Hand-over after the visit to the switchboard builder

They need the incoming main switch for their low-voltage boards: a three-pole air circuit breaker of the withdrawable kind. Their cradle and cubicle exist already. They would take 4,000 a year.

**Electrical**
- 690 V, 2000 A, 50/60 Hz, 12 kV impulse, to IEC 60947-2.
- Breaks 65 kA at 415 V and carries 50 kA for 1 s.
- Not more than 250 W of heat at full current.
- Overcurrent protection must work without any control supply.

**Fits their cradle**
- Six plug-in blades 80 x 20 mm, poles 120 mm apart, rows 110 mm apart.
- Rails carry it 147 mm above its base; 410 mm over the bearing lugs.
- Two 12 mm pins on a 24 mm radius, about an axis 45 mm above the base, turn 190° and draw it in by 46 mm.
- The front passes a door opening of 275 x 332 mm.
- Room for everything, knobs and pins included: 460 wide, 480 high, 420 deep.
- Two fitters lift it: 65 kg at most.

**Use**
- An electrician must be able to make it ready by hand, in ten strokes of no more than 250 N. From 230 V it must be ready within 15 s.
- Closing speed must not depend on the operator. Once closed, it must be possible to make it ready for the next closing without opening it.
- An opening command always wins, even during closing.
- It must open before anyone can rack it, and must not close between the disconnected, test and connected positions.
- The front is IP20. Hot gas must not blow at the operator.

**Money**
- Works cost about €1,600 without the cradle. They compare quotes line by line, so cost counts as much as size.

Indoor switchrooms, little maintenance.

## Design

**1. What a fault asks of the breaker**

At 65 kA the first peak is about 2.2 × 65 = 143 kA. Between neighbouring bars, 146 mm long and 120 mm apart, that gives 2×10⁻⁷ × 143,000² × 0.146/0.12 × 0.47 (short bars) ≈ 2.3 kN sideways. The bars therefore need a stiff insulating wall. Normal duty is heat: 2000 A within 250 W. The operator's duty is energy: a slow arm must produce a fast closing.

**2. Eight fingers a pole, not one arm**

The cradle fixes the bars at 80 x 20 mm, which is 2000/1600 = 1.25 A/mm². For the moving contact I weigh one rigid copper arm against separate fingers. An arm of 1,024 mm² touches at only two or three spots, however wide it is. Eight fingers of 8 x 16 mm have the same section and at least eight spots, each with its own spring.

- The carrier swings 20°. The tips open 32 mm, and after touching, the carrier goes on for 4 mm. The springs then give about 50 N a tip.
- Each finger reaches 46 mm below its pin and touches 32 mm above it, so the fault current's loop force presses the tips on.
- The thinnest copper is the braids: 8 × 6 × 8 × 1.8 = 691 mm², less the gaps in the weave. At 50 kA that is at least 72 A/mm², and one second warms them by some 30 to 40 K.
- Solid silver alloy is used only for strips and tips; the cost aim decides that. A ninth finger with tungsten-copper makes first and breaks last.

**3. One housing for three arcs**

Three separate pole boxes would be easy to mould. But chambers 109 mm wide at a pitch of 120 leave 11 mm between them: 5.5 mm for each box, with the tie bolts outside. Two shells that meet at a vertical seam share their partitions, and six M8 bolts run inside these. Sheet moulding compound stands the heat and forms walls, ledges and bosses in one pressing.

Above each pole, 15 steel plates of 2 mm at a pitch of 6 mm split the arc into 16 short ones. Gas leaves upward through a filter and six slots.

**4. Storing the closing stroke**

A magnet that closes the poles directly would save the winding up, but its speed follows the supply voltage, and it can't be worked by hand. A spring can be wound slowly.

- Wire 7.5 mm, outside 44 mm, 7.5 active coils: about 87 N/mm. Pressed 36 mm it holds 3.1 kN, and over its 33 mm stroke it gives ½ × 87 × (36² − 2.8²) ≈ 56 J.
- Two cams lift the rollers 21.4 mm over 302°, or 4.1 mm per radian. At 4.85 kN on the rollers that takes 20 N·m. A hand 150 mm from the shaft feels about 130 N before friction.
- The lever moves its ratchet three teeth of 14.5° a stroke, so eight strokes cover the 347° to the cams' crest. A 40 N·m gear motor at 6 rpm needs 10 s.

**5. Letting an opening command win**

The spring doesn't hold the contacts. Its driving pin only pushes the knee of a toggle (links 37 and 51 mm) to 6° past straight, and may then go back. So the spring can be recharged with the contacts closed.

The toggle's foot stands on a main link, which a latch holds. Release the latch and the toggle collapses, wherever the driving pin is. The link's 65 N·m puts about 1.9 kN on the latch roller. The latch's far end rests on a half-round shaft, and its force passes through that shaft's centre, so buttons and coils overcome only friction and a light return spring.

**6. Losing the energy that is left over**

If the breaker is tripped while closing, all 56 J remain. Rubber would give much of it back and bounce the rollers off the cams. An industrial shock absorber takes it over 13.9 mm, at 56/0.0139 ≈ 4 kN. Its yoke leads this force into the axle under the spring, which both frame plates carry. A smaller absorber stops the opening poles.

**7. Protection that feeds itself**

Each lower bar passes through an iron-cored winding of 5,000 turns, which gives 0.4 A at 2000 A and feeds the trip board. An air-cored coil beside it measures, as it can't saturate. The board has little energy to spend, so a magnet holds the trip coil's armature against a spring; a weak pulse lets it go. It stays down until reset by hand.

**8. Racking without a way round the interlock**

The crank enters from the front, but the pins turn about a cross shaft. A worm pair would turn the corner, yet offers no straight track for an interlock. A screw of 1.75 mm pitch moves a nut 58 mm; its rack turns a 17.5 mm pitch-radius pinion by 58/17.5 rad = 190°. A feeler on the nut lifts the opening rod everywhere except in three notches. The shutter over the crank hole lifts the same rod, so the breaker opens first.

**9. Making 4,000 a year**

- *Shells:* compression moulded, with pressed-in brass inserts. Chutes and carriers: moulded BMC.
- *Cover, buttons, flags:* injection moulded with draft. Windows and guard: the same in clear polycarbonate; the flat pane is cut from sheet.
- *Latches, links, cams:* blanked from case-hardening steel. The main link is three 4 mm layers, because one 12 mm piece would need milling. This serves the cost aim.
- *Frame plates, brackets:* cut and bent steel, zinc plated.
- *Most pins and axles:* turned 42CrMo4, ground where they run.
- *Mounts, racking cranks:* sintered to shape, then drilled.
- *Bars:* sawn and drilled copper, silver plated.
- *Bought:* gear motor, both absorbers, braids, microswitches, pulse timer, rectifiers, ball bearings, magnet, fasteners.

**10. Order of assembly**

1. Braze tips and blocks, weld the braids, and build each pole on its lower bar.
2. Screw the bars into the rear shell; lay in the racking shaft; add the sensors from behind.
3. Close with the front shell; fit shaft mounts and tie bolts.
4. Add the racking drive and the switching shaft; pin the couplers.
5. Build the mechanism on its right plate, with the closing spring caged by a rod, and close it with the left plate. Draw the rod.
6. Fit the mechanism, pin the knee, add buffer and opening springs.
7. Add motor, switches, trip unit, terminals, wiring and earth strap.
8. Add feet, grips, racking cranks, chutes and cover; test.

**11. Check against the brief**

| Target | Verdict |
|---|---|
| 690 V, 12 kV, IEC 60947-2 | To be tested to that standard; 40 mm between neighbouring bars, with a partition between them as far as the housing reaches |
| 65 kA breaking, 50 kA for 1 s | To be tested |
| 250 W | To be tested; estimate 220 W at 50 Hz, so 60 Hz needs its own run |
| Protection without supply | Provided; to be tested |
| Blades, rails, racking pins | Met: 80 x 20 at 120 and 110; lugs at 147, 410 over all; 12 mm pins on a 24 mm radius, 45 mm up, 190° and 46 mm |
| Door opening | Met: 271 x 327 in 275 x 332 |
| 460 x 480 x 420 | Met with the hand lever upright: 416 x 429 x 380, over racking pins, terminal ears and button guard. Missed in depth while the lever is pulled: it then stands out about 113 mm from the cover's face, 473 mm in all. As it swings 55° from upright, it would have to be 53/sin 55° ≈ 65 mm shorter and would take 20/0.085 ≈ 235 N before friction, too near 250 N; so I ask the buyer whether it may stand out while it is pulled |
| 65 kg | Met by estimate: 57 kg |
| Ten strokes, 250 N | Met: eight; about 130 N before friction, to be tested |
| Ready in 15 s | Met: 10 s |
| Closing speed, recharging while closed | Met by the spring and the free driving pin |
| Opening wins; racking interlocks | Met by layout; to be tested |
| IP20 | Met: no gap behind the hand lever lets the 12 mm test finger through, at rest or drawn. Up to 160 mm above the base the slot there is 14.5 mm wide, for the pawl. A plain blade would sink to 133 mm in it when drawn, and leave 14.5 x 27 mm open; so the blade has a tail that never sinks below 151 mm, and 160 - 151 = 9 mm. Higher up the slot is 9 mm wide. Where the two gaps meet, round a corner of 2 mm radius, the thickest rod that passes has √2 × (11 - r) = r + 2, so 2r ≈ 11 mm |
| Gas away from operator | Missed: the chutes blow upward, but the gaps beside the couplers lead toward the front; to be tested once these are covered |
| 4,000 a year | Not shown: the processes suit 4,000/250 = 16 a working day, but tool cycles and assembly time are still to be worked out |
| €1,600 | Not costed; served by blanked layers, little silver and bought absorbers. A priced parts list has to come before release |
| Little maintenance | To be tested: the wear of contacts and latches in an endurance run will set the service interval |

Weak spots still open:

- The closing absorber is rated 58 J a stroke against 56 J, so a stiff batch of springs uses up the margin. It needs a larger absorber, or springs sorted to below 90 N/mm, which give ½ × 90 × (36² − 2.8²) ≈ 58 J.
- The finger pin is highly stressed at the 143 kA peak, an estimated 620 MPa. Quenched and tempered, 42CrMo4 of this size yields at about 900 MPa; the drawing must call for that state, and the pin needs a short-circuit test.

The gravest one: about 250 mm² stay open beside each coupler, toward the mechanism and the operator behind it. These slots must be covered in every position of the couplers before release; cranks and carriers pass close to each other there, so room for a moving cover is still to be checked. The model doesn't yet have these covers.

design.py (build123d, millimetres) builds the pieces and their assembly, and ends with product, the parts list, where each made piece names the folder of its shop programs. Its other words: bodies: what moves as one, the first standing still; joins: how the copies of a body hold; joints: a tree, each at 0 in the pose drawn; stops: copies that meet at the end of a range; loops: pins that close a linkage; couples: gears, screws, belts and cables; followers: pushed along until they touch; springs: their two ends; order: each copy with the way it comes from, and how far; show: about six seconds of the product at work; slings: cloth or cord fast to two bodies; yearly: how many are made in a year; spec: the ratings, loads, sizes and flows of such a product; drives: what moves each axis; tools: tool points with their payload; harnesses: wires and cables with their ends, holds and runs, cut to length. Part 1 of 7:

FILE: design.py
"""Three-pole air circuit breaker, 2000 A, withdrawable pattern. It stands open, with its closing spring charged.

x runs from the operator's face to the terminals, +y is the operator's left. Points of the mechanism are (x, z);
their angles count from +x toward +z.
"""
import math
from functools import cache

from build123d import *

POLE_PITCH = 120
POLES = (-POLE_PITCH, 0, POLE_PITCH)
SIDES = (-1, 1)  # right, left
DRAFT = 0.5
TIGHT = 0.03  # interference of a pressed pin
PLAY = 0.1  # play of a running pin
UNDER = 0.01  # the seat of a dowel is so much under its size
END_THREAD_L = 14  # M6 in the end of a shaft or spacer
HOOK_NECK = 2  # width of a neck for a spring's hook

# Housing
HALF_WIDTH, PANEL_Y, BUTTRESS_Y = 185, 180, 195
HOUSING_X, SEAM_X, BACK_X, RIM_X = 110, 224, 315, 320
HOUSING_Z = (5, 347)
PANEL_Z, PILLAR_X, PILLAR_TOP = (108, 322), (169, 251), 186  # the sunk side panel reaches down between two pillars
SEAM_W, SIDE_RIBS_Z = 2, (218.5, 248.5)
LUG_Y, LUG_Z, LUG_R, LUG_HOLES, LUG_HOLE_L = 205, (147, 167), 2.5, ((122, 199.5), (303, 199.5)), 9
LUG_SPOT, LUG_SPOT_L, EAVES_R = (143, LUG_HOLES[0][1]), 1, 1.2
FRONT_WALL = (134, 140)
BOSS_X, PAD_X = 126, 130  # faces of the bosses on the front wall, and of the pads for cable ties
REAR_WALL = (229, 237)
CHAMBER_Y, CHAMBER_FLOOR = 54.5, 78
BASE_Z = (11, 72)
TIE_Y, TIE_Z, TIE_SEAT_X = POLE_PITCH / 2, (72, 175, 266), 277
GRIP_X, GRIP_Z, GRIP_WALL, GRIP_POCKET = (155, 275), (285, 322), 2.5, 14
GRIP_SCREWS = ((163, 305), (267, 305))
FOOT_T, FOOT_X, FOOT_TOP, FOOT_SINK = 2.5, (113, 316), 96, (8, 11.2)
FOOT_SCREWS = ((133, 29), (296, 29), (188, 82), (239, 82))
FOOT_HOLES = ((133, 54), (296, 54))
FOOT_SLOTS_X = (128, 280, 303)
INSERT_L, INSERT_SUNK = 8, 0.2
EARTH_BOLT, EARTH_BOLT_L, EARTH_SEAT_Y = (122, 42), 40, 175.5  # through the left foot; a lug of 5 fits under its outer nut
EARTH_SLEEVE_D, EARTH_SLEEVE_Y = 13, 172  # the bolt clamps strap, sleeve and foot, metal on metal
STRAP_W, STRAP_T, STRAP_X = 20, 3, 102  # 60 mm2 of copper earth the frame, for 39 kA over 30 ms
BAY_Y, BAY_TOP, RIB_T = 176, 340, 4
UPPER_WALL, CHUTE_WALL = (257, 265), (278, 285)  # the rear wall steps back behind the upper bar and the chute
CHANNEL_W, CHANNEL_FLOOR = 10, 64  # under each sensor, for its leads
LEAD_Z, LEAD_HOLE = 58, (100, 50)  # the leads cross the base and pass the front wall
BASE_MOUNTS = [(y, LEAD_Z) for y in (-88, 32, 88)]  # for cable ties
WALL_MOUNTS = [*[(s * 167, z) for z in (290, 243, 180) for s in SIDES], (LEAD_HOLE[0], 88)]
PEG_D, PEG_H, FRAME_PEGS = 6, 3.5, [(s * 75, TIE_Z[1]) for s in SIDES]  # pegs and keys of the front wall set mechanism, shaft mounts and racking bracket to 0.1
RACK_PEG_D, RACK_PEGS = 4, ((-71, 50), (-93.5, 37))

# Front cover
WALL, COVER_RIB = 2.5, 1.4
NOSE_X, NOSE_Y, NOSE_Z = 70, 135.5, (22.5, 349.6)
WING_Z, ROOF_X = (3.6, 350.3), 135
BAND_X, BAND_Y, BAND_TOP = (83, 93), 147.5, 404
VENT_PITCH, VENT_PAIRS, VENT_Z = 10, 28, (360, 391)
COVER_SCREWS = [(s * 167, z) for s in SIDES for z in (65, 335)]  # (y, z), as all places on the face
PANEL_X = -3  # the raised control panel
BUTTON_Y, BUTTON_Z, GUARD_Z = 19, 161, 207
BUTTONS = ((BUTTON_Y, BUTTON_Z), (-BUTTON_Y, BUTTON_Z), (BUTTON_Y, GUARD_Z))  # close, open, electric close
BUTTON_HOLE, COLLAR_D, COLLAR_H, COLLAR_FLOOR, COLLAR_THREAD_L, BUTTON_TRAVEL = 22.5, 29, 14, -4, 6, 7  # 22 mm hole
BUTTON_GROOVE, BUTTON_SPRING_L, COLLAR_STEP = -6.35, 15, 2
GUARD_HINGE, GUARD_SEAL = (-9.5, GUARD_Z + 21), (-12, GUARD_Z - 21.5)
WINDOWS = ((0, BUTTON_Y, 251), (0, -BUTTON_Y + 1, 251), (PANEL_X, -BUTTON_Y + 1, GUARD_Z), (0, -55, 38))
WINDOW = (30, 17)
PANE_Y, PANE_Z, PANE_T = (43, 128), (28, 296), 2
PANE_SCREWS, PANE_BOSS_X = ((115, 281), (57, 281), (86, 38)), 10.5
LEVER_Y, LEVER_SLOT, LEVER_SLOT_Z, POCKET_X, GRIP_BACK = -74, 28, (56, 290), 37, 31
GRIP_LEVELS, GRIP_STEM, GRIP_HEAD = (112, 166, 256, 275), (13, 17), (-10, 24)  # foot, waist, head, top; front and width
GRIP_RIBS_Z = (124, 148, 172, 196, 220)
SHUTTER_Y, SHUTTER_TRAVEL, SHUTTER_BOSS = -97, 14, 6
SHUTTER_SCREWS_Y = (SHUTTER_Y - 4.5, SHUTTER_Y + 4.5)
SLIDE_X, SLIDE_Z, SLIDE_RISE = (WALL + PLAY, WALL + PLAY + 2), (47.5, 52.5), 4.5  # racking interlock
SLIDE_END_Y, SLIDE_HOOK_Z, SLIDE_POST_X, SLIDE_POST_Y = -10, 52.5, 7, 17  # of its spring
LABEL_T = 0.2

# Arc chutes
CHUTE_X, CHUTE_Y, CHUTE_Z = (144, 297), 53.4, (280, 345, 398, 408)  # mouth, seat, rim, top
CHUTE_ROOM_X, CHUTE_ROOM_Y, CHUTE_ROOF, BAFFLE_T = (175, 273), 48.5, 4, 3
CHUTE_NECK_Y, LEDGE_Y, LEDGE_Z, SHELF_END_X = 51, 51.2, 339, 163  # its shoulder lies on a ledge all round the chamber
CHUTE_SCREW_X, CHUTE_SEAT_Z = (153, 290), 357
CHUTE_INSERT_L, CHUTE_BOSS_Z = 12.7, 327
LID_SCREW, LID_SEAT_Z = (168, 41), CHUTE_Z[3] - 4.5
SLOT_X, SLOT_PITCH, SLOTS, SLOT = 184, 15, 6, (64, 5)
SPLITTERS, SPLITTER_PITCH, SPLITTER_T, SPLITTER_Y, SPLITTER_Z = 15, 6, 2, 44.3, (288, 380)
SPLITTER_X = [sum(CHUTE_ROOM_X) / 2 + (k - (SPLITTERS - 1) / 2) * SPLITTER_PITCH for k in range(SPLITTERS)]
FILTER, FILTER_T, FILTER_SLOT, FILTER_PITCH, FILTER_SLOTS = (97.4, 96.4), 1, (24, 2.5), (6, 28), (14, 3)
PLENUM_T, BAFFLE_SLOT_W = 6, 8  # the gas passes 2460 mm2 in the filter, 2170 in the baffle and 1830 in the cover
TAB_Z, TAB_H, CHEEK_Z, CHEEK_T = (308, 360), 12, (284, CHUTE_Z[2] - BAFFLE_T - PLENUM_T - FILTER_T), 2
GUIDE_T, GUIDE_W, GUIDE_X, GUIDE_SEAT_Z, GUIDE_SCREWS = 2, 36, (165, 177.6), 278, ((170, -12), (170, 12))

# Control terminals
RAIL_X, RAIL_TOP, RAIL_T = (92, 137), 396, 2
RAIL_SCREWS = ((123, -74), (123, 74))
SHELF_X, SHELF_TIES_Y = 99, (-122, -86, 10, 52, 122)  # the rail's foot carries the control wiring
EAR_Y, EAR_TOP, EAR_SCREW_Y, EAR_SCREW_Z = (148, 151), 429, 137, (362, 382)
BLOCK_PITCH, WAYS, WAY_PITCH, WAY_FLOOR = 74, 13, 5, (407.5, 410)
BLOCKS = [(k - 1.5) * BLOCK_PITCH for k in range(4)]
BLOCK_SCREW = (98, 30.5, 404.5)
WAY_Y = [(k - (WAYS - 1) / 2) * WAY_PITCH for k in range(WAYS)]
BLADES = [BLOCKS[0] + WAY_Y[k] for k in (6, 7, 9, 10)] + [BLOCKS[1] + y for y in WAY_Y]
BLADE_X, BLADE_W, BLADE_T, BLADE_TAIL, BLADE_NECK = 111.5, 10, 0.8, 384, 7
RACK_BOND, RAIL_BOND, BOND_W, BOND_WASHER_T = (86, 18.5), (92, 322), 10, 0.9  # racking bracket and rail are earthed by tabs on the frame
FRAME_EARTH, EARTH_WASHER_T, MOTOR_EARTH = [(x, EARTH_BOLT[1]) for x in (72, 88)], 1.2, (-122, 384)  # screws that clamp only the earth strap, and a lug on the rail


def about(middle, size):
    return middle - size / 2, middle + size / 2


def polar(centre, radius, angle):
    return centre[0] + radius * math.cos(math.radians(angle)), centre[1] + radius * math.sin(math.radians(angle))


def heading(a, b):
    return math.degrees(math.atan2(b[1] - a[1], b[0] - a[0]))


def turned(point, centre, angle):
    return polar(centre, math.dist(centre, point), heading(centre, point) + angle)


def swing(centre, a, b):
    """The angle about centre from a to b."""
    return (heading(centre, b) - heading(centre, a) + 180) % 360 - 180


def meet(a, to_a, b, to_b, side):
    """The pin that joins a link from a to a link from b, left (1) or right (-1) of the line from a to b."""
    span = math.dist(a, b)
    return polar(a, to_a, heading(a, b) + side * math.degrees(math.acos((to_a**2 + span**2 - to_b**2) / (2 * to_a * span))))


# Poles
BAR_X, BAR_W, BAR_T, BAR_EDGE, BAR_Z = (214, 360), 80, 20, 1, (120, 230)
BAR_LEAD, BAR_LEAD_ANGLE = 3, 30  # the ends are blades that open the cradle's finger clusters, and go 18 into them
BAR_HOLE, BAR_HOLE_X, BAR_HOLE_PITCH = 13.5, 328, 40  # for M12: test leads are bolted on between housing and contact track
BAR_HOLES = [(BAR_HOLE_X, s * BAR_HOLE_PITCH / 2) for s in SIDES]
BLOCK_W, BLOCK_H, BAR_SCREW_Y, BAR_SCREW_UP = 89, 26, 20, 25
BAR_WASHER_T, COPPER_THREAD_L = 1.4, 11
BEARING_SCREW_X, BEARING_SCREW_UP, BEARING_T = 221.5, (16, 30), 4
STRIP_T, TIP_T, TIP_H, CONTACT_Z = 3, 3, 10, 228
ARCING_Z, ARCING_LEAD, HORN_Z = 253, 3.5, 272  # the arcing contact makes first and breaks last
RUNNER_T, RUNNER_W, RUNNER_SCREW = 3, 32, (232, 24)
FINGERS, FINGER_T, FINGER_PITCH, FINGER_X = 8, 8, 8.3, (190, 206)  # the arcing finger stands in their middle
FINGER_Y = [k * FINGER_PITCH for k in range(-FINGERS // 2, FINGERS // 2 + 1) if k]
STRIP_L, STRIP_Y = 34, (FINGER_PITCH + FINGER_Y[-1]) / 2
CHEEK_Y = (FINGER_Y[-1] + FINGER_T / 2 + 0.3, 44.2)
CARRIER_PIVOT, CARRIER_EYE, CARRIER_WALL = (185, 128), (162, 203), (169, 182)  # as the main contacts touch
FINGER_PIVOT, FINGER_PIN_D, FINGER_BOSS_R = (196, 196), 12, 11.5
TAIL_X, FINGER_TAIL_Z, ARCING_TAIL = 198, 150, (195.5, 124)  # the longer arm is below, so that a fault current's loop force presses the tips on
FINGER_SPRING_Z, FINGER_SPRING_L, FINGER_HEEL_Z = 214, 18, 158
SCREEN_T, SCREEN_Y, SCREEN_Z, SCREEN_L = 3, 50.5, 220, 39
CARRIER_OPEN = 18
EYE_Y, FINGER_HOLE = 15.2, FINGER_PIN_D + 0.2
FINGER_CLIP_Y, COUPLER_CLIP_Y = CHEEK_Y[1] + 0.7, EYE_Y + 0.4
SENSOR_X, SENSOR_W, SENSOR_H, SENSOR_LID_T = (246, 281), 104.5, 74, 2
CORE_X, CORE, CORE_LIMB, SENSOR_SCREW = (SENSOR_X[0] + 16.5, SENSOR_X[1] - 9.5), (99, 54), 6.5, (25, 163)
SENSOR_WALL, FORMER_X, FORMER, FORMER_LIMB, COIL_BUILD = 1.5, (SENSOR_X[0] + 2.5, SENSOR_X[0] + 6.5), (97, 41), 4, 1
SUPPLY_L, SUPPLY_BUILD = 80, 7.5
SENSOR_LEADS = {  # (x, z) about the bar, where a twisted pair leaves each winding
    "Measuring coil": (sum(FORMER_X) / 2, -FORMER[1] / 2 - COIL_BUILD),
    "Supply winding": (sum(CORE_X) / 2, -CORE[1] / 2 - SUPPLY_BUILD),
}
SENSOR_LEAD_D = 4.5

# Switching shaft
SHAFT, SHAFT_D, SHAFT_FLATS, SHAFT_Y = (103, 235), 25, 22, 160.3
CRANK_R, CRANK_T, CRANK_Y, TOGGLE_ARM = 32, 5, 7.8, 24
COUPLER_L, COUPLER_T, COUPLER_R, CRANK_END_R = 39, 10, 9, 10
COUPLER_SLOT_Z, BLISTER_Y, BLISTER_T, SWEEP_GAP = (182.5, 222), 18.8, 3.5, 0.8  # the slot leaves 250 mm2 beside the coupler
KEEPER_D, KEEPER_R, KEEPER_COVE = 2, CRANK_R + 3.55, 1.5
CARRIER_PIN = turned(CARRIER_EYE, CARRIER_PIVOT, CARRIER_OPEN)
CRANK_PIN = meet(SHAFT, CRANK_R, CARRIER_PIN, COUPLER_L, -1)
TOGGLE_HEAD = polar(SHAFT, TOGGLE_ARM, -62)
MOUNT_W, MOUNT_FOOT_X, CAP_T, CAP_SCREW_UP, MOUNT_SCREW_Z = 23.5, FRONT_WALL[0] - 8, 20, 19, 203
SPRING_PIN = polar(SHAFT, CRANK_R, math.degrees(math.acos(-(CAP_T + 4) / CRANK_R)))  # it comes to rest on the cap
SPRING_CRANK_Y, OPENING_SPRING_Y, SPRING_ANCHOR = 74.5, 86, (80, 335)

# Opening buffer: a shock absorber M14 x 1.5 takes the springs' 10 J over the shaft's last 21 degrees
BUFFER_D, BUFFER_PITCH, BUFFER_L, BUFFER_THREAD, BUFFER_NUT = 14, 1.5, 69, (-3, -63.4), (19, 5)
BUFFER_STROKE, BUFFER_PRESSED, BUFFER_ROD, BUFFER_CAP, BUFFER_CAP_H = 12.5, 8, 4.8, 10, 5
BUFFER_REACH = BUFFER_STROKE + 3 + BUFFER_CAP_H - BUFFER_PRESSED  # from the body to the face of its cap, with the breaker open
BUFFER_Y, BUFFER_T, BUFFER_ARM, BUFFER_WAY, LOBE_R, LOBE_PAST = 87, 8, 22, 45, 12, 10  # 6 clear of the spring crank, whose outer face is welded first
LOBE = polar(SHAFT, BUFFER_ARM, BUFFER_WAY - 90 - LOBE_PAST)
BUFFER = polar(polar(SHAFT, BUFFER_ARM, BUFFER_WAY - 90), -BUFFER_ARM * math.sin(math.radians(LOBE_PAST)) - LOBE_R - BUFFER_REACH, BUFFER_WAY)
BUFFER_SEAT = polar(BUFFER, -10, BUFFER_WAY)

# Mechanism
FRAME_Y, FRAME_T = 42, 4
FRAME_OUT = FRAME_Y + FRAME_T
SHAFT_CLIP_Y = FRAME_OUT + 0.6
SHAFT_BUSH_D, PIVOT_BUSH_D, BUSH_FLANGE, GROMMET, GROMMET_HOLE = 21, 13, 1.5, (42, 188), 10
BALL_BEARING_D, BALL_CIRCLE_D, BALL_SEAT_D = 15, 12.5, 15.03  # 6700, for the opening shaft; bonded in, as a press would pinch its thin ring
SPACERS, DECK_BAR = ((40, 63), (103, 301)), (38, 293)
MAIN_PIVOT, TOGGLE_FOOT, LOWER_L, UPPER_L, PAST_CENTRE, KNEE_R = (68, 222), (69, 164), 37, 51, 6, 9
LINK_T, INNER_Y, OUTER_Y, RESET_Y = 4, 8.3, 12.6, -19.5
MAIN_D, READY_SEAT_D, KNEE_HEAD_D = 16, 18, 11
KNEE = meet(TOGGLE_FOOT, LOWER_L, TOGGLE_HEAD, UPPER_L, -1)
HEAD_SHUT = meet(SHAFT, TOGGLE_ARM, TOGGLE_FOOT, math.hypot(*polar((LOWER_L, 0), UPPER_L, PAST_CENTRE)), 1)
KNEE_SHUT = meet(TOGGLE_FOOT, LOWER_L, HEAD_SHUT, UPPER_L, 1)
SHAFT_SWING = swing(SHAFT, TOGGLE_HEAD, HEAD_SHUT)
TOGGLE_SWING = swing(TOGGLE_FOOT, KNEE, KNEE_SHUT)
TRIP_SWING = swing(MAIN_PIVOT, KNEE_SHUT, meet(MAIN_PIVOT, math.dist(MAIN_PIVOT, KNEE_SHUT), TOGGLE_HEAD, UPPER_L, -1))
LATCH_PIVOT, LATCH_TAIL, LATCH_ROLLER, LATCH_ROLLER_R = (88, 265), (103, 268), polar(MAIN_PIVOT, 34, 110), 6
LATCH_STEP = polar(LATCH_ROLLER, LATCH_ROLLER_R + 3 + PLAY / 2, heading(MAIN_PIVOT, LATCH_ROLLER) + 97)  # it leans 7 degrees: it throws the roller out, and puts only 200 N on the half-shaft
CLOSE_SHAFT, OPEN_SHAFT, RELEASE_TURN, RELEASE_ARM, NOTCH_PAST = (17, 141), (40, 270), 19, 10, 0.5
LATCH_SWING, CATCH_SWING, LATCH_DROP = -17, -8, 0.8  # both latches fall so many degrees further than they stand, and their half-shafts return freely
CAM_SHAFT, CAM_Y, CAM_T, CAM_BASE, CAM_CREST, CREST_R = (71, 98), 32, 6, 15.5, 36.9, 15
JOURNAL_D, MOTOR_END_D, MOTOR_FLATS, SET_COLLAR, SET_SCREW_L = 17, 14, 12, (25, 12), 6
CAM_FLATS, RATCHET_FLATS, KEYED_PLAY = 17.5, 14.5, 0.15  # hardened plates slide onto the charging shaft's flats
DRIVE_PIVOT, DRIVE_PIN, DRIVE_Y, DRIVE_T, ROLLER_R = (36, 145), (109.5, 147.5), 25.5, 5, 9
ROLLER = meet(DRIVE_PIVOT, 47, CAM_SHAFT, CAM_CREST - 0.3 + ROLLER_R, -1)  # just past the crest
DRIVE_SWING = swing(DRIVE_PIVOT, ROLLER, meet(DRIVE_PIVOT, 47, CAM_SHAFT, CAM_BASE + ROLLER_R, -1))
SPRING_HEAD, SPRING_FOOT, FOOT_DOWEL, SPRING_Z, SPRING_D, HEAD_ROLLER_R = (108, 128), (108, 21), (96, 24), (31, 115), 44, 8
CAGE_D, CAGE_Z, CAGE_LIFT = 4, 95, 30  # a rod through foot and head cages the spring until the frame is closed
STOP_NOSE, CATCH_PIVOT, CATCH_TAIL, CATCH_Y = polar(CAM_SHAFT, 24, 125), (75, 136), (90, 137), 39.7
CATCH_PIN_D, CATCH_HEEL, CATCH_HEEL_R, CATCH_STOP_D = 8, (30, 125), 5, 4
CATCH_STOP = turned(polar(CATCH_HEEL, CATCH_HEEL_R + CATCH_STOP_D / 2, 247), CATCH_PIVOT, LATCH_DROP)
RATCHET_TEETH, RATCHET_R, RATCHET_T, RATCHET_Y = 24, (24.5, 28), 5, (-67.5, -62.5)  # driving, holding
PAWL_PIVOT, PAWL_EAR, PAWL_TIP, HOLDING_TURN = polar(CAM_SHAFT, 38, 85), polar(CAM_SHAFT, 52, 85), 120, -90
PAWL_STUD, PAWL_PIN_D, STUD_SLEEVE = turned(PAWL_PIVOT, CAM_SHAFT, HOLDING_TURN), 10, (14, 10.2, 12.5)
LEVER_T, LEVER_SWING, LEVER_POST, GRIP_PINS = 6, 55, polar(CAM_SHAFT, 24, 50), ((24, 136), (24, 212))
LEVER_BORE = MOTOR_END_D + 0.03  # reamed, on the ground shaft
LEVER_X, LEVER_TOP, GRIP_PIN_D = (17, 30), 228, 4  # the lever's blade inside its grip
RETURN_L = 24  # fitted length of the small return springs
PAWL_POST = polar(PAWL_EAR, RETURN_L + 5, 168)
SPRING_STUD = turned(polar(PAWL_EAR, RETURN_L + 6, 168), CAM_SHAFT, HOLDING_TURN)
CATCH_POST = polar(CATCH_TAIL, RETURN_L + 6.5, 90)
BUTTON_PAD, BUTTON_TIP_X, CLOSE_TIP_X, HUB_R, HUB_L = (12, BUTTON_Z), 8.5, 11.5, 8, 8
CLOSE_PAWL_PIVOT, CLOSE_PAWL_STOP, CLOSE_HOOK, CLOSE_PAWL_Y = (27, BUTTON_Z), (30, 168.5), (22.3, 162.7), 20.2
ROD_FOOT, ROD_HEAD, ROD_Y, ROD_T = polar(CLOSE_SHAFT, RELEASE_ARM, 180), (31.5, 272), -40.8, 2
ROD_GUIDES, ROD_LIFT, CHARGE_GUIDES, CHARGE_LIFT = ((17.5, 80), (17.5, 240)), 5, ((57, 180), (57, 228)), 13.5
ROD_SLACK, ROD_GAP = 0.8, 0.2  # the rod hangs on its pins, clear of slide and feeler and under the trip plate; they lift it 3.7, and 2.3 trips
TRIP_PLATE_Z, TRIP_PLATE_SCREWS, PADDLE_X, SIDE_SPRING_Y = (274, 275.5), (-24, 28, 63), 53, -36.9
TRIP_HOOK, CLOSE_LEVER_Y = (PADDLE_X, TRIP_PLATE_Z[1]), 15
CLOSE_POST, OPEN_POST, RESET_POST = polar(CLOSE_HOOK, RETURN_L + 5.5, 108), polar(TRIP_HOOK, RETURN_L + 2, 40), polar(TOGGLE_FOOT, 44, 62)
FLAG_AXLE, FLAG_R, FLAG_Y, FLAG_LINK_Y, READY_Y = (37, 251), 30, (31.2, 34.2), 29.6, -13.5
CONTACT_TAIL, CHARGE_TAIL, CHARGE_EYE = polar(FLAG_AXLE, 38, 249), polar(FLAG_AXLE, 20, -19), (65, 144)
CHARGE_POST, READY_T, READY_PEG, READY_FINGER = polar(CHARGE_TAIL, RETURN_L + 3.5, 245), 3, (26.5, 221), (59, 252)
COMMAND_PIN, COMMAND_ANGLE = (-4, 28), -35  # its ends, across the opening shaft
STRUT_T, STRUT_Y, STRUT_HUB_Y, STRUT_SWING, STRUT_KNEE, STRUT_TAIL = 4, -9.7, 12, -6.5, (47, 199), polar(FLAG_AXLE, 9, -50)
ARM_TIP, ARM_TIP_R, STRUT_HUB_D = polar(CLOSE_SHAFT, 16.5, 130), 2, 8.7
READY_KNEE, READY_HOOK = (30, 221.5), polar(STRUT_TAIL, RETURN_L + 6, 270)
SHIELD_T, SHIELD_SCREWS = 1.5, ((50, 200), (50, 235))

# Closing damper: a shock absorber M20 x 1.5 takes what the closing spring has over, 47 J, or all 57 J of a trip-free stroke,
# and sets the rollers down gently on the cams. Its yoke leads the force into the axle of the spring's foot
DAMPER_D, DAMPER_L, DAMPER_THREAD, DAMPER_NUT = 20, 73, (-3, -66), (27, 6)
DAMPER_STROKE, DAMPER_ROD, DAMPER_CAP, DAMPER_CAP_H = 15, 6.3, 15, 7
DAMPER_REACH, DAMPER_WAY, STRIKE_PIN = DAMPER_STROKE + 1 + DAMPER_CAP_H, 131, polar(DRIVE_PIVOT, 31, 212)
DAMPER = polar(STRIKE_PIN, -5 - DAMPER_REACH, DAMPER_WAY)
YOKE_T, YOKE_W, YOKE_SEAT = 6, 32, polar(DAMPER, -55, DAMPER_WAY)
YOKE_Y = (SPRING_D + YOKE_T) / 2 + 2 * PLAY

# Auxiliary switches, size V3
AUX_L = 27.8  # body length
AUX_H = 15.9  # body height
AUX_T = 10.3  # body thickness
AUX_HOLE = 3.1  # mounting holes
AUX_HX = 22.2  # holes' distance along the body
AUX_HY = 10.3  # holes' distance across the body
AUX_PLUNGER = 6.3  # plunger's place along the body, from its middle
AUX_FREE = 10.75  # plunger's top above the body's middle, free
AUX_TAB = 4.8  # width of the push-on terminals
AUX_TAB_T = 0.5  # terminals' thickness
AUX_TAB_L = 8  # terminals' length
AUX_HINGE = (-11.5, 8.2)  # lever's hinge, from the body's middle
AUX_TILT = 6.9  # lever's slope when free
AUX_LEVER = (25, 3.6)  # roller's axis, along and above the lever
AUX_ROLLER = 4.8  # roller's diameter

# Subminiature switch behind the guarded button
MINI_L = 19.8  # case length
MINI_H = 10.2  # case height
MINI_T = 6.4  # case thickness
MINI_BELOW = 2.9  # mounting holes above the case's foot
MINI_PITCH = 9.5  # between the mounting holes
MINI_HOLE = 2.35  # mounting hole
MINI_PX = -2.5  # plunger from the middle, along x
MINI_PD = 2  # plunger diameter
MINI_TX = [-8, 0.8, 8]  # terminals along x
MINI_TERM_W = 3.2  # terminal width
MINI_TERM_L = 6.4  # terminal length
MINI_TERM_T = 0.5  # terminal thickness
MINI_EYE = 1.6  # hole in the terminal, 0 for none
MINI_FREE = 8.9  # actuator's top at rest, above the holes

# Coils, motor, switches and trip unit
DECK_Z, DECK_SCREW_Y, COIL_STROKE = (299, 303), (-21, -6), 3.5
CAN_D, CAN_H, CAN_WALL, CAN_FLOOR, CORE_D, CORE_SEAT, CORE_TOP = 32, 36, 1.5, 3, 16, 4, 14
COIL_LEAD_R, COIL_LEAD_D, LEAD_BUSH_D, COIL_TURNS = 11.6, 3.6, 5, (0, 0, 90)  # the hole for the leads, and where it points
RESIDUAL_GAP, COIL_BORE, BOBBIN_D, PLUNGER_SPRING_L = 0.2, CORE_D + 0.25, CORE_D + 2.6, CORE_TOP + COIL_STROKE - CORE_SEAT
ARMATURE_Z, BOBBIN_Z, WINDING_Z, FLANGE_RIMS_Z = (CORE_TOP + COIL_STROKE + RESIDUAL_GAP, 37.5), (CAN_FLOOR, 33), (4.2, 31.8), (4, 32)
CAN_BORE, POTTING_T, PLUNGER_TOP = CAN_D - 2 * CAN_WALL, 1, ARMATURE_Z[1] + 2  # the plunger's end keeps the armature off the steel cap
MAGNET_D, MAGNET_T, POLE_Z, TRIP_NOSE, TRIP_RELIEF, TRIP_FLOOR = 15, 3, 19, (20, -6), (18.6, (-1.3, 0)), -4.5  # the trip coil's nose is M20 x 1
TRIP_SPRING_Z, TRIP_POCKET_D, TRIP_COLLAR = (7, 27), 11, (12, 291)
COILS = ((CLOSE_SHAFT[0] + RELEASE_ARM, 12), (OPEN_SHAFT[0] + RELEASE_ARM, 36), (OPEN_SHAFT[0] + RELEASE_ARM, 69))  # closing, shunt, trip
COIL_NOSES = (10, 10, TRIP_NOSE[0])
MOTOR_SCREWS, MOTOR_SOCKET = ((-137, 86), (-137, 116)), (94, -133, 150)
MOTOR_FOOT_X, MOTOR_SLEEVE_X, MOTOR_HOLE = (BOSS_X - 8, BOSS_X - 2), BOSS_X - 10, 11  # the motor rides on its shaft; grommets take only its torque
TIMER, TIMER_SIZE, TIMER_X, TIMER_TAB_Z = (102, 372), 36, (122, RAIL_X[1] - RAIL_T), 383
TIMER_TABS = {name: TIMER[0] + 8 * (k - 1.5) for k, name in enumerate(("N", "load N", "L", "load"))}
RECTIFIERS, RECTIFIER_SIZE, RECTIFIER_T, RECTIFIER_TAB = ((20, 372), (54, 372)), 28.5, 7.5, (6.3, 0.8, 11)  # GBPC, for the closing and the shunt coil
RECTIFIER_TABS = {"plus": (-8.5, 8.5), "L": (8.5, 8.5), "N": (-8.5, -8.5), "minus": (8.5, -8.5)}
AUX_Y, AUX_CAM_R, AUX_LIFT, AUX_SCREW_Y, AUX_SCREW_UP = 140, 16, 2.4, 170, 5.5
AUX_ANGLE, SPIGOT_D, SPIGOT_L = 248.5, 12, 3  # where the rollers ride; the brackets fork over spigots of the shaft
AUX_CAM_Y, AUX_LOBE = (AUX_Y + SHAFT_Y) / 2, AUX_ANGLE - SHAFT_SWING
AUX_PIVOT = polar(polar(SHAFT, AUX_CAM_R + AUX_ROLLER / 2, AUX_ANGLE), math.hypot(*AUX_LEVER), -AUX_TILT - heading((0, 0), AUX_LEVER))
AUX = (AUX_PIVOT[0] + AUX_HINGE[0], AUX_PIVOT[1] - AUX_HINGE[1])
AUX_HOLES = [(s * AUX_HX / 2, s * AUX_HY / 2) for s in SIDES]
SWITCH_GAP, SWITCH_TRAVEL = 1.5, 1  # the gap takes up the cover's place on the housing
ELECTRIC_TRAVEL = SWITCH_GAP + SWITCH_TRAVEL
CLOSE_SWITCH = (BUTTON_TIP_X + SWITCH_GAP + MINI_FREE, GUARD_Z + MINI_PX)
CLOSE_SWITCH_HOLES = [(CLOSE_SWITCH[0], CLOSE_SWITCH[1] + s * MINI_PITCH / 2) for s in SIDES]
CLOSE_SWITCH_Y, BARRIER_T = about(BUTTON_Y + 1.2, MINI_T), 0.5
TRIP_X, TRIP_Y, TRIP_Z, BOARD_X = (5, 28), (50.5, 121.5), (55, 252), 15
TRIP_SCREWS = [(y, z) for y in (59, 113) for z in (63.5, 243.5)]
BOARD_SCREWS = [(y, z) for y in (60, 112) for z in (105, 215)]
BRACKET_T, TRIP_BRACKET_SCREWS = 2, ((140, 95), (140, 145))
DECK_BOND = (41, 90)  # a tab under the coil deck earths the bracket, and sets the reset rocker to the trip coil's plunger
ROCKER_PIVOT, ROCKER_EARS_Y, ROCKER_TIP_R = (40.5, 287), (60, 98), 2
ROCKER_FINGER, ROCKER_PAD = (COILS[2][0] - 1.5, TRIP_COLLAR[1] - ROCKER_TIP_R), polar(ROCKER_PIVOT, 14, -78)
BRACKET_MOUNTS = ((101, 244), (86, 188))  # ties for the leads of trip coil and close switch
DIALS, TEST_SOCKET, RESET = ((107, 197), (107, 153), (62, 153)), (86, 75), (86, 275)
BOARD, BOARD_T, BOARD_MIDDLE, SENSOR_PLUG, TRIP_PLUG = (64, 172), 1.6, (RESET[0], sum(TRIP_Z) / 2), (RESET[0], 120), (RESET[0], 228)

# Racking gear
RACK_SHAFT, RACK_D, RACK_FLATS, RACK_THROW, RACK_ANGLE = (243, 45), 16, 12, 24, -20
SPINDLE_X, SPINDLE_Y, SPINDLE_Z, SPINDLE_PITCH, SOCKET_L = 6, -82, 38, 1.75, 8
NUT_X, NUT_TRAVEL, NUT_TEST = (25, 53), 58, 27  # the cranks turn 190 degrees, and draw the breaker 13.7 from disconnected to test and 32.5 on to connected
MODULE, PINION_TEETH, PINION_SHIFT, PRESSURE_ANGLE, BACKLASH = 2.5, 14, 0.3, 20, 0.25
PITCH_R = MODULE * PINION_TEETH / 2
GEAR_Y, GEAR_T, SHANK_H, RACK_BACK_Z, NUT_SCREWS = -105.5, 12, 15, 14.5, ((32, SPINDLE_Z), (46, SPINDLE_Z))
FEELER, FEELER_D, FEELER_L, FEELER_THREAD_L, NOTCH_ANGLE = (39, 41), 6, 25, 9.5, 35  # it lifts the opening rod between the three positions
RACK_SCREWS, RACK_FLOOR, POSITION_PIVOT = ((-57, 42), (-92, 50)), 28.4, (30, -55)

# Coil springs: outside, wire, active coils, free length
SPRING_SIZES = {
    "closing": (SPRING_D, 7.5, 7.5, 120), "opening": (16, 2.2, 18, 62), "finger": (6.6, 1.2, 8, 21),
    "reset": (7, 0.8, 28, 33), "lever": (10, 1.2, 18, 31.5), "return": (5, 0.5, 22, 19), "latch": (7, 0.9, 16, 17),
    "button": (11, 0.7, 4, 21), "plunger": (7.4, 0.5, 7, 17.5), "trip": (10.5, 1.2, 8, 37), "follower": (10.5, 0.5, 5, 20),
}

CUT = Mode.SUBTRACT
X, Y, Z = Vector(1, 0, 0), Vector(0, 1, 0), Vector(0, 0, 1)


# Outlines and features that many pieces share
def belt(*discs):
    """The outline drawn tight, anticlockwise, round (centre, radius) discs; a negative radius is a hollow, none a corner."""
    runs = []
    for (a, ra), (b, rb) in zip(discs, discs[1:] + discs[:1]):
        out = heading(a, b) - 90 + math.degrees(math.asin(max(-1, min(1, round((ra - rb) / math.dist(a, b), 12)))))
        runs.append((polar(a, ra, out), polar(b, rb, out), out))
    edges = []
    for (centre, r), (_, arrive, before), (leave, reach, after) in zip(discs, runs[-1:] + runs, runs):
        if r:
            turn = (after - before) % 360 if r > 0 else -((before - after) % 360)
            edges.append(Edge.make_three_point_arc(arrive, polar(centre, r, before + turn / 2), leave))
        if math.dist(leave, reach) > 1e-5:
            edges.append(Edge.make_line(leave, reach))
    return Face(Wire(edges))


def outline(*corners, r=0):
    """A polygon through (u, v) or (u, v, radius) corners; r rounds those that name no radius."""
    face = Face(Wire.make_polygon([c[:2] for c in corners]))
    for c in corners:
        if radius := (c[2] if len(c) > 2 else r):
            face = face.fillet_2d(radius, [face.vertices().sort_by_distance((*c[:2], 0))[0]])
    return face


def folded(t, r, *points):
    """The section of a strip, t thick, bent with the inside radius r along its middle line."""
    ways = [heading(a, b) for a, b in zip(points, points[1:])]
    left, right = [], []
    for point, before, after in zip(points, ways[:1] + ways, ways + ways[-1:]):
        turn = (after - before + 180) % 360 - 180
        for edge, side in ((left, 1), (right, -1)):
            radius = 0 if not turn else r if turn * side > 0 else r + t
            edge.append((*polar(point, side * t / 2 / math.cos(math.radians(turn / 2)), before + turn / 2 + 90), radius))
    return outline(*right, *left[::-1])


def holes(d, *centres):
    with Locations(*centres):
        Circle(d / 2, mode=CUT)


def drawn(face, way, draft):
    """A face extruded along a vector, with draft on its walls."""
    solid = Solid.extrude(face, way)
    walls = [wall for wall in solid.faces() if abs(wall.normal_at().dot(way)) < 1e-4]
    return solid.draft(walls, Plane(face.center(), z_dir=way), draft) if draft else solid


def block(x, y, z, pull="z", draft=0.0, r=0.0, mode=Mode.ADD):
    """A block between pairs of coordinates. Along pull it tapers from the first to the second; r rounds the edges that run that way."""
    spans, k = (x, y, z), "xyz".index(pull)
    way = (X, Y, Z)[k] * (spans[k][1] - spans[k][0])
    root = Plane([s[0] if i == k else sum(s) / 2 for i, s in enumerate(spans)], x_dir=(X, Y, Z)[k - 2], z_dir=way)
    face = Face.make_rect(*(abs(s[1] - s[0]) for s in (spans[k - 2], spans[k - 1])))
    face = root * (face.fillet_2d(r, face.vertices()) if r else face)
    add(drawn(face, way, draft), mode=mode)


def rods(d, axis, span, *centres, draft=0.0, mode=Mode.ADD):
    """Round bosses or holes along an axis; centres give the two other coordinates. They taper from the span's first end."""
    k, length = "xyz".index(axis), abs(span[1] - span[0])
    roots = [Plane((*c[:k], span[0], *c[k:]), z_dir=(X, Y, Z)[k] * (span[1] - span[0])) for c in centres]
    tip = d / 2 - length * math.tan(math.radians(draft))
    add([Solid.make_cone(d / 2, tip, length, p) if draft else Solid.make_cylinder(d / 2, length, p) for p in roots], mode=mode)


TAP_DRILLS = {2: (0.4, 1.6), 3: (0.5, 2.5), 4: (0.7, 3.3), 5: (0.8, 4.2), 6: (1, 5), 8: (1.25, 6.8), 12: (1.75, 10.2)}  # pitch, drill


def blind_threads(d, axis, span, *centres):
    """Tapped holes from the span's first end; the drill goes three pitches further."""
    pitch, drill = TAP_DRILLS[d]
    rods(d, axis, span, *centres, mode=CUT)
    rods(drill, axis, (span[0], span[1] + math.copysign(3 * pitch, span[1] - span[0])), *centres, mode=CUT)


def prism(face, axis, span, mode=Mode.ADD, draft=0.0):
    """An outline in the two other coordinates, extruded along the axis. It tapers from the span's first end."""
    k = "xyz".index(axis)
    plane = (Plane.YZ.offset(span[0]), Plane.XZ.offset(-span[0]), Plane.XY.offset(span[0]))[k]
    add(drawn(plane * face, (X, Y, Z)[k] * (span[1] - span[0]), draft), mode=mode)


def steps(start, *sections, bore=0.0, lead=0.3):
    """A turned body along z from start, through (diameter, end) sections, with a lead-in at both ends."""
    points, z = [], start
    for d, end in sections:
        points += [(d / 2, z), (d / 2, end)]
        z = end
    if lead:
        (r0, _), (r1, _) = points[0], points[-1]
        points = [(r0 - lead, start), (r0, start + lead), *points[1:-1], (r1, z - lead), (r1 - lead, z)]
    revolve(Plane.XZ * outline((bore / 2, start), *points, (bore / 2, z)), Axis.Z)


CLIPS = {2.3: (6, 0.6), 4: (9, 0.7), 6: (12, 0.7), 7: (14, 0.9), 9: (18.5, 1.1)}  # DIN 6799: groove, outside, thickness


def recess(d, span):
    """A groove down to d in a pin along z."""
    low, high = span
    revolve(Plane.XZ * outline((d / 2, low), (d + 10, low), (d + 10, high), (d / 2, high)), Axis.Z, mode=CUT)


def coves(d, r, *middles):
    """Half-round grooves in a pin of diameter d; they leave no corner to crack in the quench."""
    with Locations(*[(0, 0, z) for z in middles]):
        Torus(d / 2, r, mode=CUT)


def grooves(size, *middles):
    """Grooves for E-clips."""
    for z in middles:
        recess(size, about(z, CLIPS[size][1] + 0.05))


def flatted(d, across, centre=(0, 0), mode=CUT):
    """A round with two flats, above and below."""
    with Locations(centre):
        add(Face(Wire.make_circle(d / 2)) & Face.make_rect(d + 2, across), mode=mode)


def flats(across, span):
    """Two flats on a shaft along z."""
    for s in SIDES:
        block((-20, 20), (s * across / 2, s * 20), span, mode=CUT)


def roots(part, axis=None, *levels):
    """The edges in a moulding's inside corners; with an axis, only those that lie at these levels along it."""
    sides = {}
    for face in part.faces():
        for edge in face.edges():
            if axis is None or any(all(abs(tuple(edge @ at)["xyz".index(axis)] - level) < 1e-3 for at in (0, 0.5)) for level in levels):
                sides.setdefault(edge, []).append(face.normal_at(edge @ 0.5))
    return [edge for edge, normals in sides.items() if normals[0].cross(normals[-1]).dot(edge % 0.5) < -0.5]


def other_hand(part):
    with BuildPart() as piece:
        mirror(part, about=Plane.XZ)
    return piece.part


# Standard parts
@cache
def make_cap_screw(d, length):  # ISO 4762
    head, key = {2: (3.8, 1.5), 3: (5.5, 2.5), 4: (7, 3), 5: (8.5, 4), 6: (10, 5), 8: (13, 6)}[d]
    with BuildPart() as screw:
        steps(-length, (d, 0), (head, d), lead=0.08 * d)
        with BuildSketch(Plane.XY.offset(d)):
            RegularPolygon(key / 2, 6, major_radius=False)
        extrude(amount=-0.55 * d, mode=CUT)
    return screw.part


@cache
def make_button_screw(d, length):  # ISO 7380
    head, high, key = {5: (9.5, 2.75, 3), 6: (10.5, 3.3, 4), 8: (14, 4.4, 5)}[d]
    with BuildPart() as screw:
        steps(-length, (d, 0), (head, high), lead=0)
        fillet(screw.edges().sort_by(Axis.Z)[-1], 0.85 * high)
        with BuildSketch(Plane.XY.offset(high)):
            RegularPolygon(key / 2, 6, major_radius=False)
        extrude(amount=-0.6 * high, mode=CUT)
    return screw.part


@cache
def make_sunk_screw(d, length):  # ISO 10642
    with BuildPart() as screw:
        revolve(Plane.XZ * outline((0, -length), (d / 2, -length), (d / 2, -0.62 * d), (1.12 * d, 0), (0, 0)), Axis.Z)
        with BuildSketch():
            RegularPolygon((d - 2) / 2, 6, major_radius=False)
        extrude(amount=-0.4 * d, mode=CUT)
    return screw.part


@cache
def make_pan_screw(d, length):  # ISO 7045, and tapping screws
    head, high = {2.2: (4.2, 1.8), 2.9: (5.5, 2.4), 3: (5.6, 2.4), 3.5: (6.6, 2.9), 4: (8, 3.1), 4.2: (8, 3.5), 4.8: (9.1, 4), 5: (9.5, 3.7), 6: (12, 4.6)}[d]
    with BuildPart() as screw:
        steps(-length, (d, 0), (head, high), lead=0)
        fillet(screw.edges().sort_by(Axis.Z)[-1], 0.55 * high)
        chamfer(screw.edges().sort_by(Axis.Z)[0], (0.35 if d % 1 else 0.1) * d)
        with BuildSketch(Plane.XY.offset(high)):
            Rectangle(0.5 * head, 0.2 * d)
            Rectangle(0.2 * d, 0.5 * head)
        extrude(amount=-0.6 * high, mode=CUT)
    return screw.part


def make_set_screw(d, length):  # ISO 4026
    with BuildPart() as screw:
        steps(-length, (d, 0), lead=0.1 * d)
        with BuildSketch():
            RegularPolygon(d / 4, 6, major_radius=False)
        extrude(amount=-d / 3, mode=CUT)
    return screw.part


@cache
def make_sealing_screw():  # DIN 404 M3 x 8
    with BuildPart() as screw:
        steps(-8, (3, 0), (7, 1), (5.5, 6))
        rods(1.5, "x", (-4, 4), (0, 2.8), mode=CUT)
        block((-4, 4), about(0, 0.8), (5, 6), mode=CUT)
    return screw.part


@cache
def make_nut(d, thin=False):  # ISO 4032 or, thin, ISO 4035; and the shock absorbers' lock nuts
    spanner, high = {4: (7, 3.2), 6: (10, 5.2), 8: (13, 6.8), BUFFER_D: BUFFER_NUT, DAMPER_D: DAMPER_NUT}[d]
    with BuildPart() as nut:
        with BuildSketch():
            RegularPolygon(spanner / 2, 6, major_radius=False)
            holes(d, (0, 0))
        extrude(amount=d / 2 if thin else high)
    return nut.part


@cache
def make_tube(outside, bore, length):
    with BuildPart() as tube:
        steps(0, (outside, length), bore=bore, lead=0)
    return tube.part


def coil_spring(kind, fitted):
    outside, wire = SPRING_SIZES[kind][:2]
    return make_tube(outside, outside - 2 * wire, fitted)


def make_insert(d, length=INSERT_L):
    return make_tube(d + 2 + TIGHT, d, length)


@cache
def make_clip(size):  # DIN 6799, open toward +x
    outside, t = CLIPS[size]
    with BuildPart() as clip:
        with BuildSketch():
            Circle(outside / 2)
            holes(size, (0, 0))
            add(outline((0, -0.42 * size), (outside, -0.48 * size), (outside, 0.48 * size), (0, 0.42 * size)), mode=CUT)
        extrude(amount=t)
    return clip.part


@cache
def make_dowel(d, length):  # ISO 2338 or ISO 8734, m6
    with BuildPart() as pin:
        steps(0, (d + TIGHT / 2, length), lead=d / 10)
    return pin.part


@cache
def make_slotted_pin(d, length):  # ISO 8752, as fitted
    with BuildPart() as pin:
        steps(0, (d + TIGHT / 2, length), bore=0.6 * d, lead=d / 10)
        block((0, d), about(0, d / 10), (0, length), mode=CUT)
    return pin.part


@cache
def make_ring_nut():  # M22 x 1
    with BuildPart() as nut:
        steps(0, (28, 3.5), bore=22)
        with PolarLocations(14, 4, 45):
            Box(2.4, 3, 7, mode=CUT)
    return nut.part


POST_NECK = 2.5  # from the end


@cache
def make_spring_post(length):  # DIN 1469 grooved pin with a neck for the spring's hook
    with BuildPart() as pin:
        steps(0, (4 + TIGHT, length - POST_NECK - 0.7), (2.4, length - POST_NECK + 0.7), (4, length))
    return pin.part


MOUNT_H, MOUNT_FLOOR = 7, 2.5


@cache
def make_tie_mount():
    """The bundle lies along x; the tie passes under its two bridges."""
    with BuildPart() as mount:
        block((-7.5, 7.5), (-5, 5), (0, MOUNT_H), r=2)
        block((-2.6, 2.6), (-5, 5), (MOUNT_FLOOR, MOUNT_H - 1.3), mode=CUT)
        rods(6.2, "z", (MOUNT_FLOOR, MOUNT_H), (0, 0), mode=CUT)
        rods(3.2, "z", (0, MOUNT_FLOOR), (0, 0), mode=CUT)
    return mount.part


# Housing
def housing_side():
    low, top = HOUSING_Z
    return outline((HOUSING_X, low + 1), (SEAM_X, low), (BACK_X, low + 1), (BACK_X, 324), (RIM_X, 331), (RIM_X, top, 1.5), (HOUSING_X, top))


def lug_pocket():
    return outline((181.5, 128), (185, 128), (192, 150), (192, 163), (185, 178), (181.5, 178), r=1.5)


def rail_lug(root, tip):
    """It rides on the cradle's rail, and stands on a buttress."""
    with BuildPart() as lug:
        for y, x, z in ((PANEL_Y, root, (PANEL_Z[0] - 14, 200)), (BUTTRESS_Y, tip, LUG_Z)):
            with BuildSketch(Plane.XZ.offset(-y)):
                add(outline((x[0], z[0]), (x[1], z[0]), (x[1], z[1]), (x[0], z[1]), r=LUG_R))
        loft(ruled=True)
        block(tip, (BUTTRESS_Y, LUG_Y), LUG_Z, "y", 2, LUG_R)
        fillet(lug.edges().group_by(Axis.Y)[-1], 1.2)
    return lug.part


@cache
def housing_body():
    """The outside of both shells. Slides form the sides and the top."""
    with BuildPart() as body:
        prism(housing_side(), "y", (0, HALF_WIDTH))
        with BuildSketch(Plane.YZ.offset(HOUSING_X)), Locations((HALF_WIDTH - EAVES_R, HOUSING_Z[1] - EAVES_R)):  # blend along the top
            Rectangle(2 * EAVES_R, 2 * EAVES_R, align=Align.MIN)
            Circle(EAVES_R, mode=CUT)
        extrude(amount=RIM_X - HOUSING_X, mode=CUT)
        pillars = [(x, z, 2) for x, s in zip(PILLAR_X, SIDES) for z in (PANEL_Z[0], PILLAR_TOP)[::s]]
        panel = outline((100, PILLAR_TOP), *pillars, (330, PILLAR_TOP), (330, PANEL_Z[1]), (GRIP_X[1], PANEL_Z[1]), (GRIP_X[1], GRIP_Z[0]), (GRIP_X[0], GRIP_Z[0]), (GRIP_X[0], 312), (100, 312))
        extrude(Plane.XZ.offset(-HALF_WIDTH) * panel, amount=HALF_WIDTH - PANEL_Y, taper=2, mode=CUT)
        block((HOUSING_X, 158), (PANEL_Y, 182.5), (263, 302), "y", 2)  # band and ribs ahead of the grip
        for z in SIDE_RIBS_Z:
            block((HOUSING_X, 138), (PANEL_Y, 181.5), about(z, 3), "y", 2)
        block((SEAM_X + 3, PILLAR_X[1]), (HALF_WIDTH, HALF_WIDTH + FOOT_T), (FOOT_TOP + 0.5, PANEL_Z[0] - 0.5), "y", 2, 1)  # pad over the foot
        add(rail_lug((HOUSING_X + 0.5, PILLAR_X[0] - 1), (111.5, 150)))
        add(rail_lug((PILLAR_X[1] + 0.5, BACK_X - 0.5), (264, 310)))
        for span in ((HOUSING_X, 144), (BACK_X, 271)):  # the buttresses are cored from their ends
            prism(lug_pocket(), "x", span, CUT, 1)
        rods(6, "z", (LUG_Z[1], LUG_Z[1] - LUG_HOLE_L), *LUG_HOLES, mode=CUT)
        rods(6, "z", (LUG_Z[1], LUG_Z[1] - LUG_SPOT_L), LUG_SPOT, mode=CUT)
        with Locations((*LUG_SPOT, LUG_Z[1] - LUG_SPOT_L)):  # the drill's point
            Cone(0, 3, 1.8, align=(Align.CENTER, Align.CENTER, Align.MAX), mode=CUT)
        rods(8, "y", (HALF_WIDTH, HALF_WIDTH - INSERT_L - INSERT_SUNK), *FOOT_SCREWS, *FOOT_HOLES, mode=CUT)
        rods(7, "y", (HALF_WIDTH, HALF_WIDTH - INSERT_L - INSERT_SUNK), *GRIP_SCREWS, mode=CUT)
        rods(6, "y", (BUTTRESS_Y, 178), (122, 117), draft=1, mode=CUT)
        block((139, 143), (BUTTRESS_Y, 181), (112, 126), "y", 1, 1, CUT)  # slot in the front buttress
        rods(5, "y", (HALF_WIDTH, 181), (SEAM_X - 3, 326), draft=1, mode=CUT)
        mirror(about=Plane.XZ)
    return body.part


def rack_slot(play):
    """The slot through which the racking shaft is laid into the rear shell; it widens toward the seam."""
    return belt(((SEAM_X - 20, RACK_SHAFT[1]), RACK_D / 2 + play + 0.7), (RACK_SHAFT, RACK_D / 2 + play))

TIES = [(s * TIE_Y, z) for z in TIE_Z for s in SIDES]
TONGUES_Y = [s * y for s in SIDES for y in (TIE_Y, 177.2)]
TIE_WAIST_X = 180  # the core pins of the tie bolts' holes meet here
WALL_SCREWS = [*RACK_SCREWS, *TRIP_BRACKET_SCREWS, *MOTOR_SCREWS]
BAR_SCREWS = [(s * BAR_SCREW_Y, z + way * BAR_SCREW_UP) for z, way in zip(BAR_Z, (1, -1)) for s in SIDES]
LID_SCREWS = [(s * SENSOR_SCREW[0], SENSOR_SCREW[1]) for s in SIDES]


def mechanism_bay():
    """The room ahead of the front wall, less its bosses and ribs."""
    wall = FRONT_WALL[0]
    with BuildPart() as bay:
        block((HOUSING_X, wall), (-BAY_Y, BAY_Y), (BASE_Z[0], BAY_TOP), "x", 1, 3)
        for y, z in COVER_SCREWS:
            block((wall, HOUSING_X), (y - math.copysign(8, y), math.copysign(HALF_WIDTH, y)), about(z, 14), "x", 1, 6, CUT)
        rods(16, "x", (wall, BOSS_X), *WALL_SCREWS, draft=2, mode=CUT)
        rods(10, "x", (wall, PAD_X), *WALL_MOUNTS, draft=2, mode=CUT)
        rods(9, "x", (wall, BOSS_X), *RACK_PEGS, draft=2, mode=CUT)
        rods(RACK_PEG_D, "x", (BOSS_X, BOSS_X - PEG_H), *RACK_PEGS, draft=1, mode=CUT)
        rods(PEG_D, "x", (wall, wall - PEG_H), *FRAME_PEGS, draft=1, mode=CUT)
        block((wall, BOSS_X + 1), (-PANEL_Y, PANEL_Y), about(312, RIB_T), "x", 2, mode=CUT)
        for s in SIDES:
            block((wall, wall - PEG_H), about(s * TIE_Y, MOUNT_W - 4), about(SHAFT[1], PEG_D), "x", 1, 1, CUT)
            block((wall, BOSS_X), (s * (AUX_SCREW_Y - 7), s * PANEL_Y), about(AUX[1], 22), "x", 2, 2, CUT)
            for span in ((62, 196), (251, HOUSING_Z[1])):  # the buffer's crank swings between them
                block((wall, BOSS_X + 1), about(s * 88, RIB_T), span, "x", 2, mode=CUT)
            for z in (130, 158, 256):
                block((wall, BOSS_X + 1), (s * 88, s * PANEL_Y), about(z, RIB_T), "x", 2, mode=CUT)
        block((wall, EARTH_BOLT[0] - 10), (EARTH_SEAT_Y, PANEL_Y), about(EARTH_BOLT[1], 20), mode=CUT)  # seat of the earth bolt
    return bay.part


def chute_seat(root, end):
    """Ledges along a chamber's sides from root to the seam, and the sunk seat of the chute from end to the seam."""
    for s in SIDES:
        block((root, SEAM_X), (s * LEDGE_Y, s * (CHAMBER_Y + 2)), (LEDGE_Z, CHUTE_Z[1] + 1), "x", DRAFT)
    block((end, SEAM_X), (-CHAMBER_Y, CHAMBER_Y), (HOUSING_Z[1], CHUTE_Z[1]), mode=CUT)


def carrier_eye(grown=0.0):
    root = CARRIER_WALL[0] + SCREEN_T
    return belt((CARRIER_EYE, COUPLER_R + grown), ((root, 178), grown), ((root, 215.3), grown))


def eye_room(wall=0.0):
    """The room that the open carrier's eyes take in the front wall, or with a wall the blister over it."""
    with BuildPart() as room:
        prism(carrier_eye(SWEEP_GAP + wall).rotate(Axis((*CARRIER_PIVOT, 0), Z), CARRIER_OPEN), "y", (-CHAMBER_Y, CHAMBER_Y))
        block((FRONT_WALL[1], HOUSING_X), about(0, 2 * (BLISTER_Y + wall)), HOUSING_Z, "x", 1, mode=Mode.INTERSECT)
    return room.part
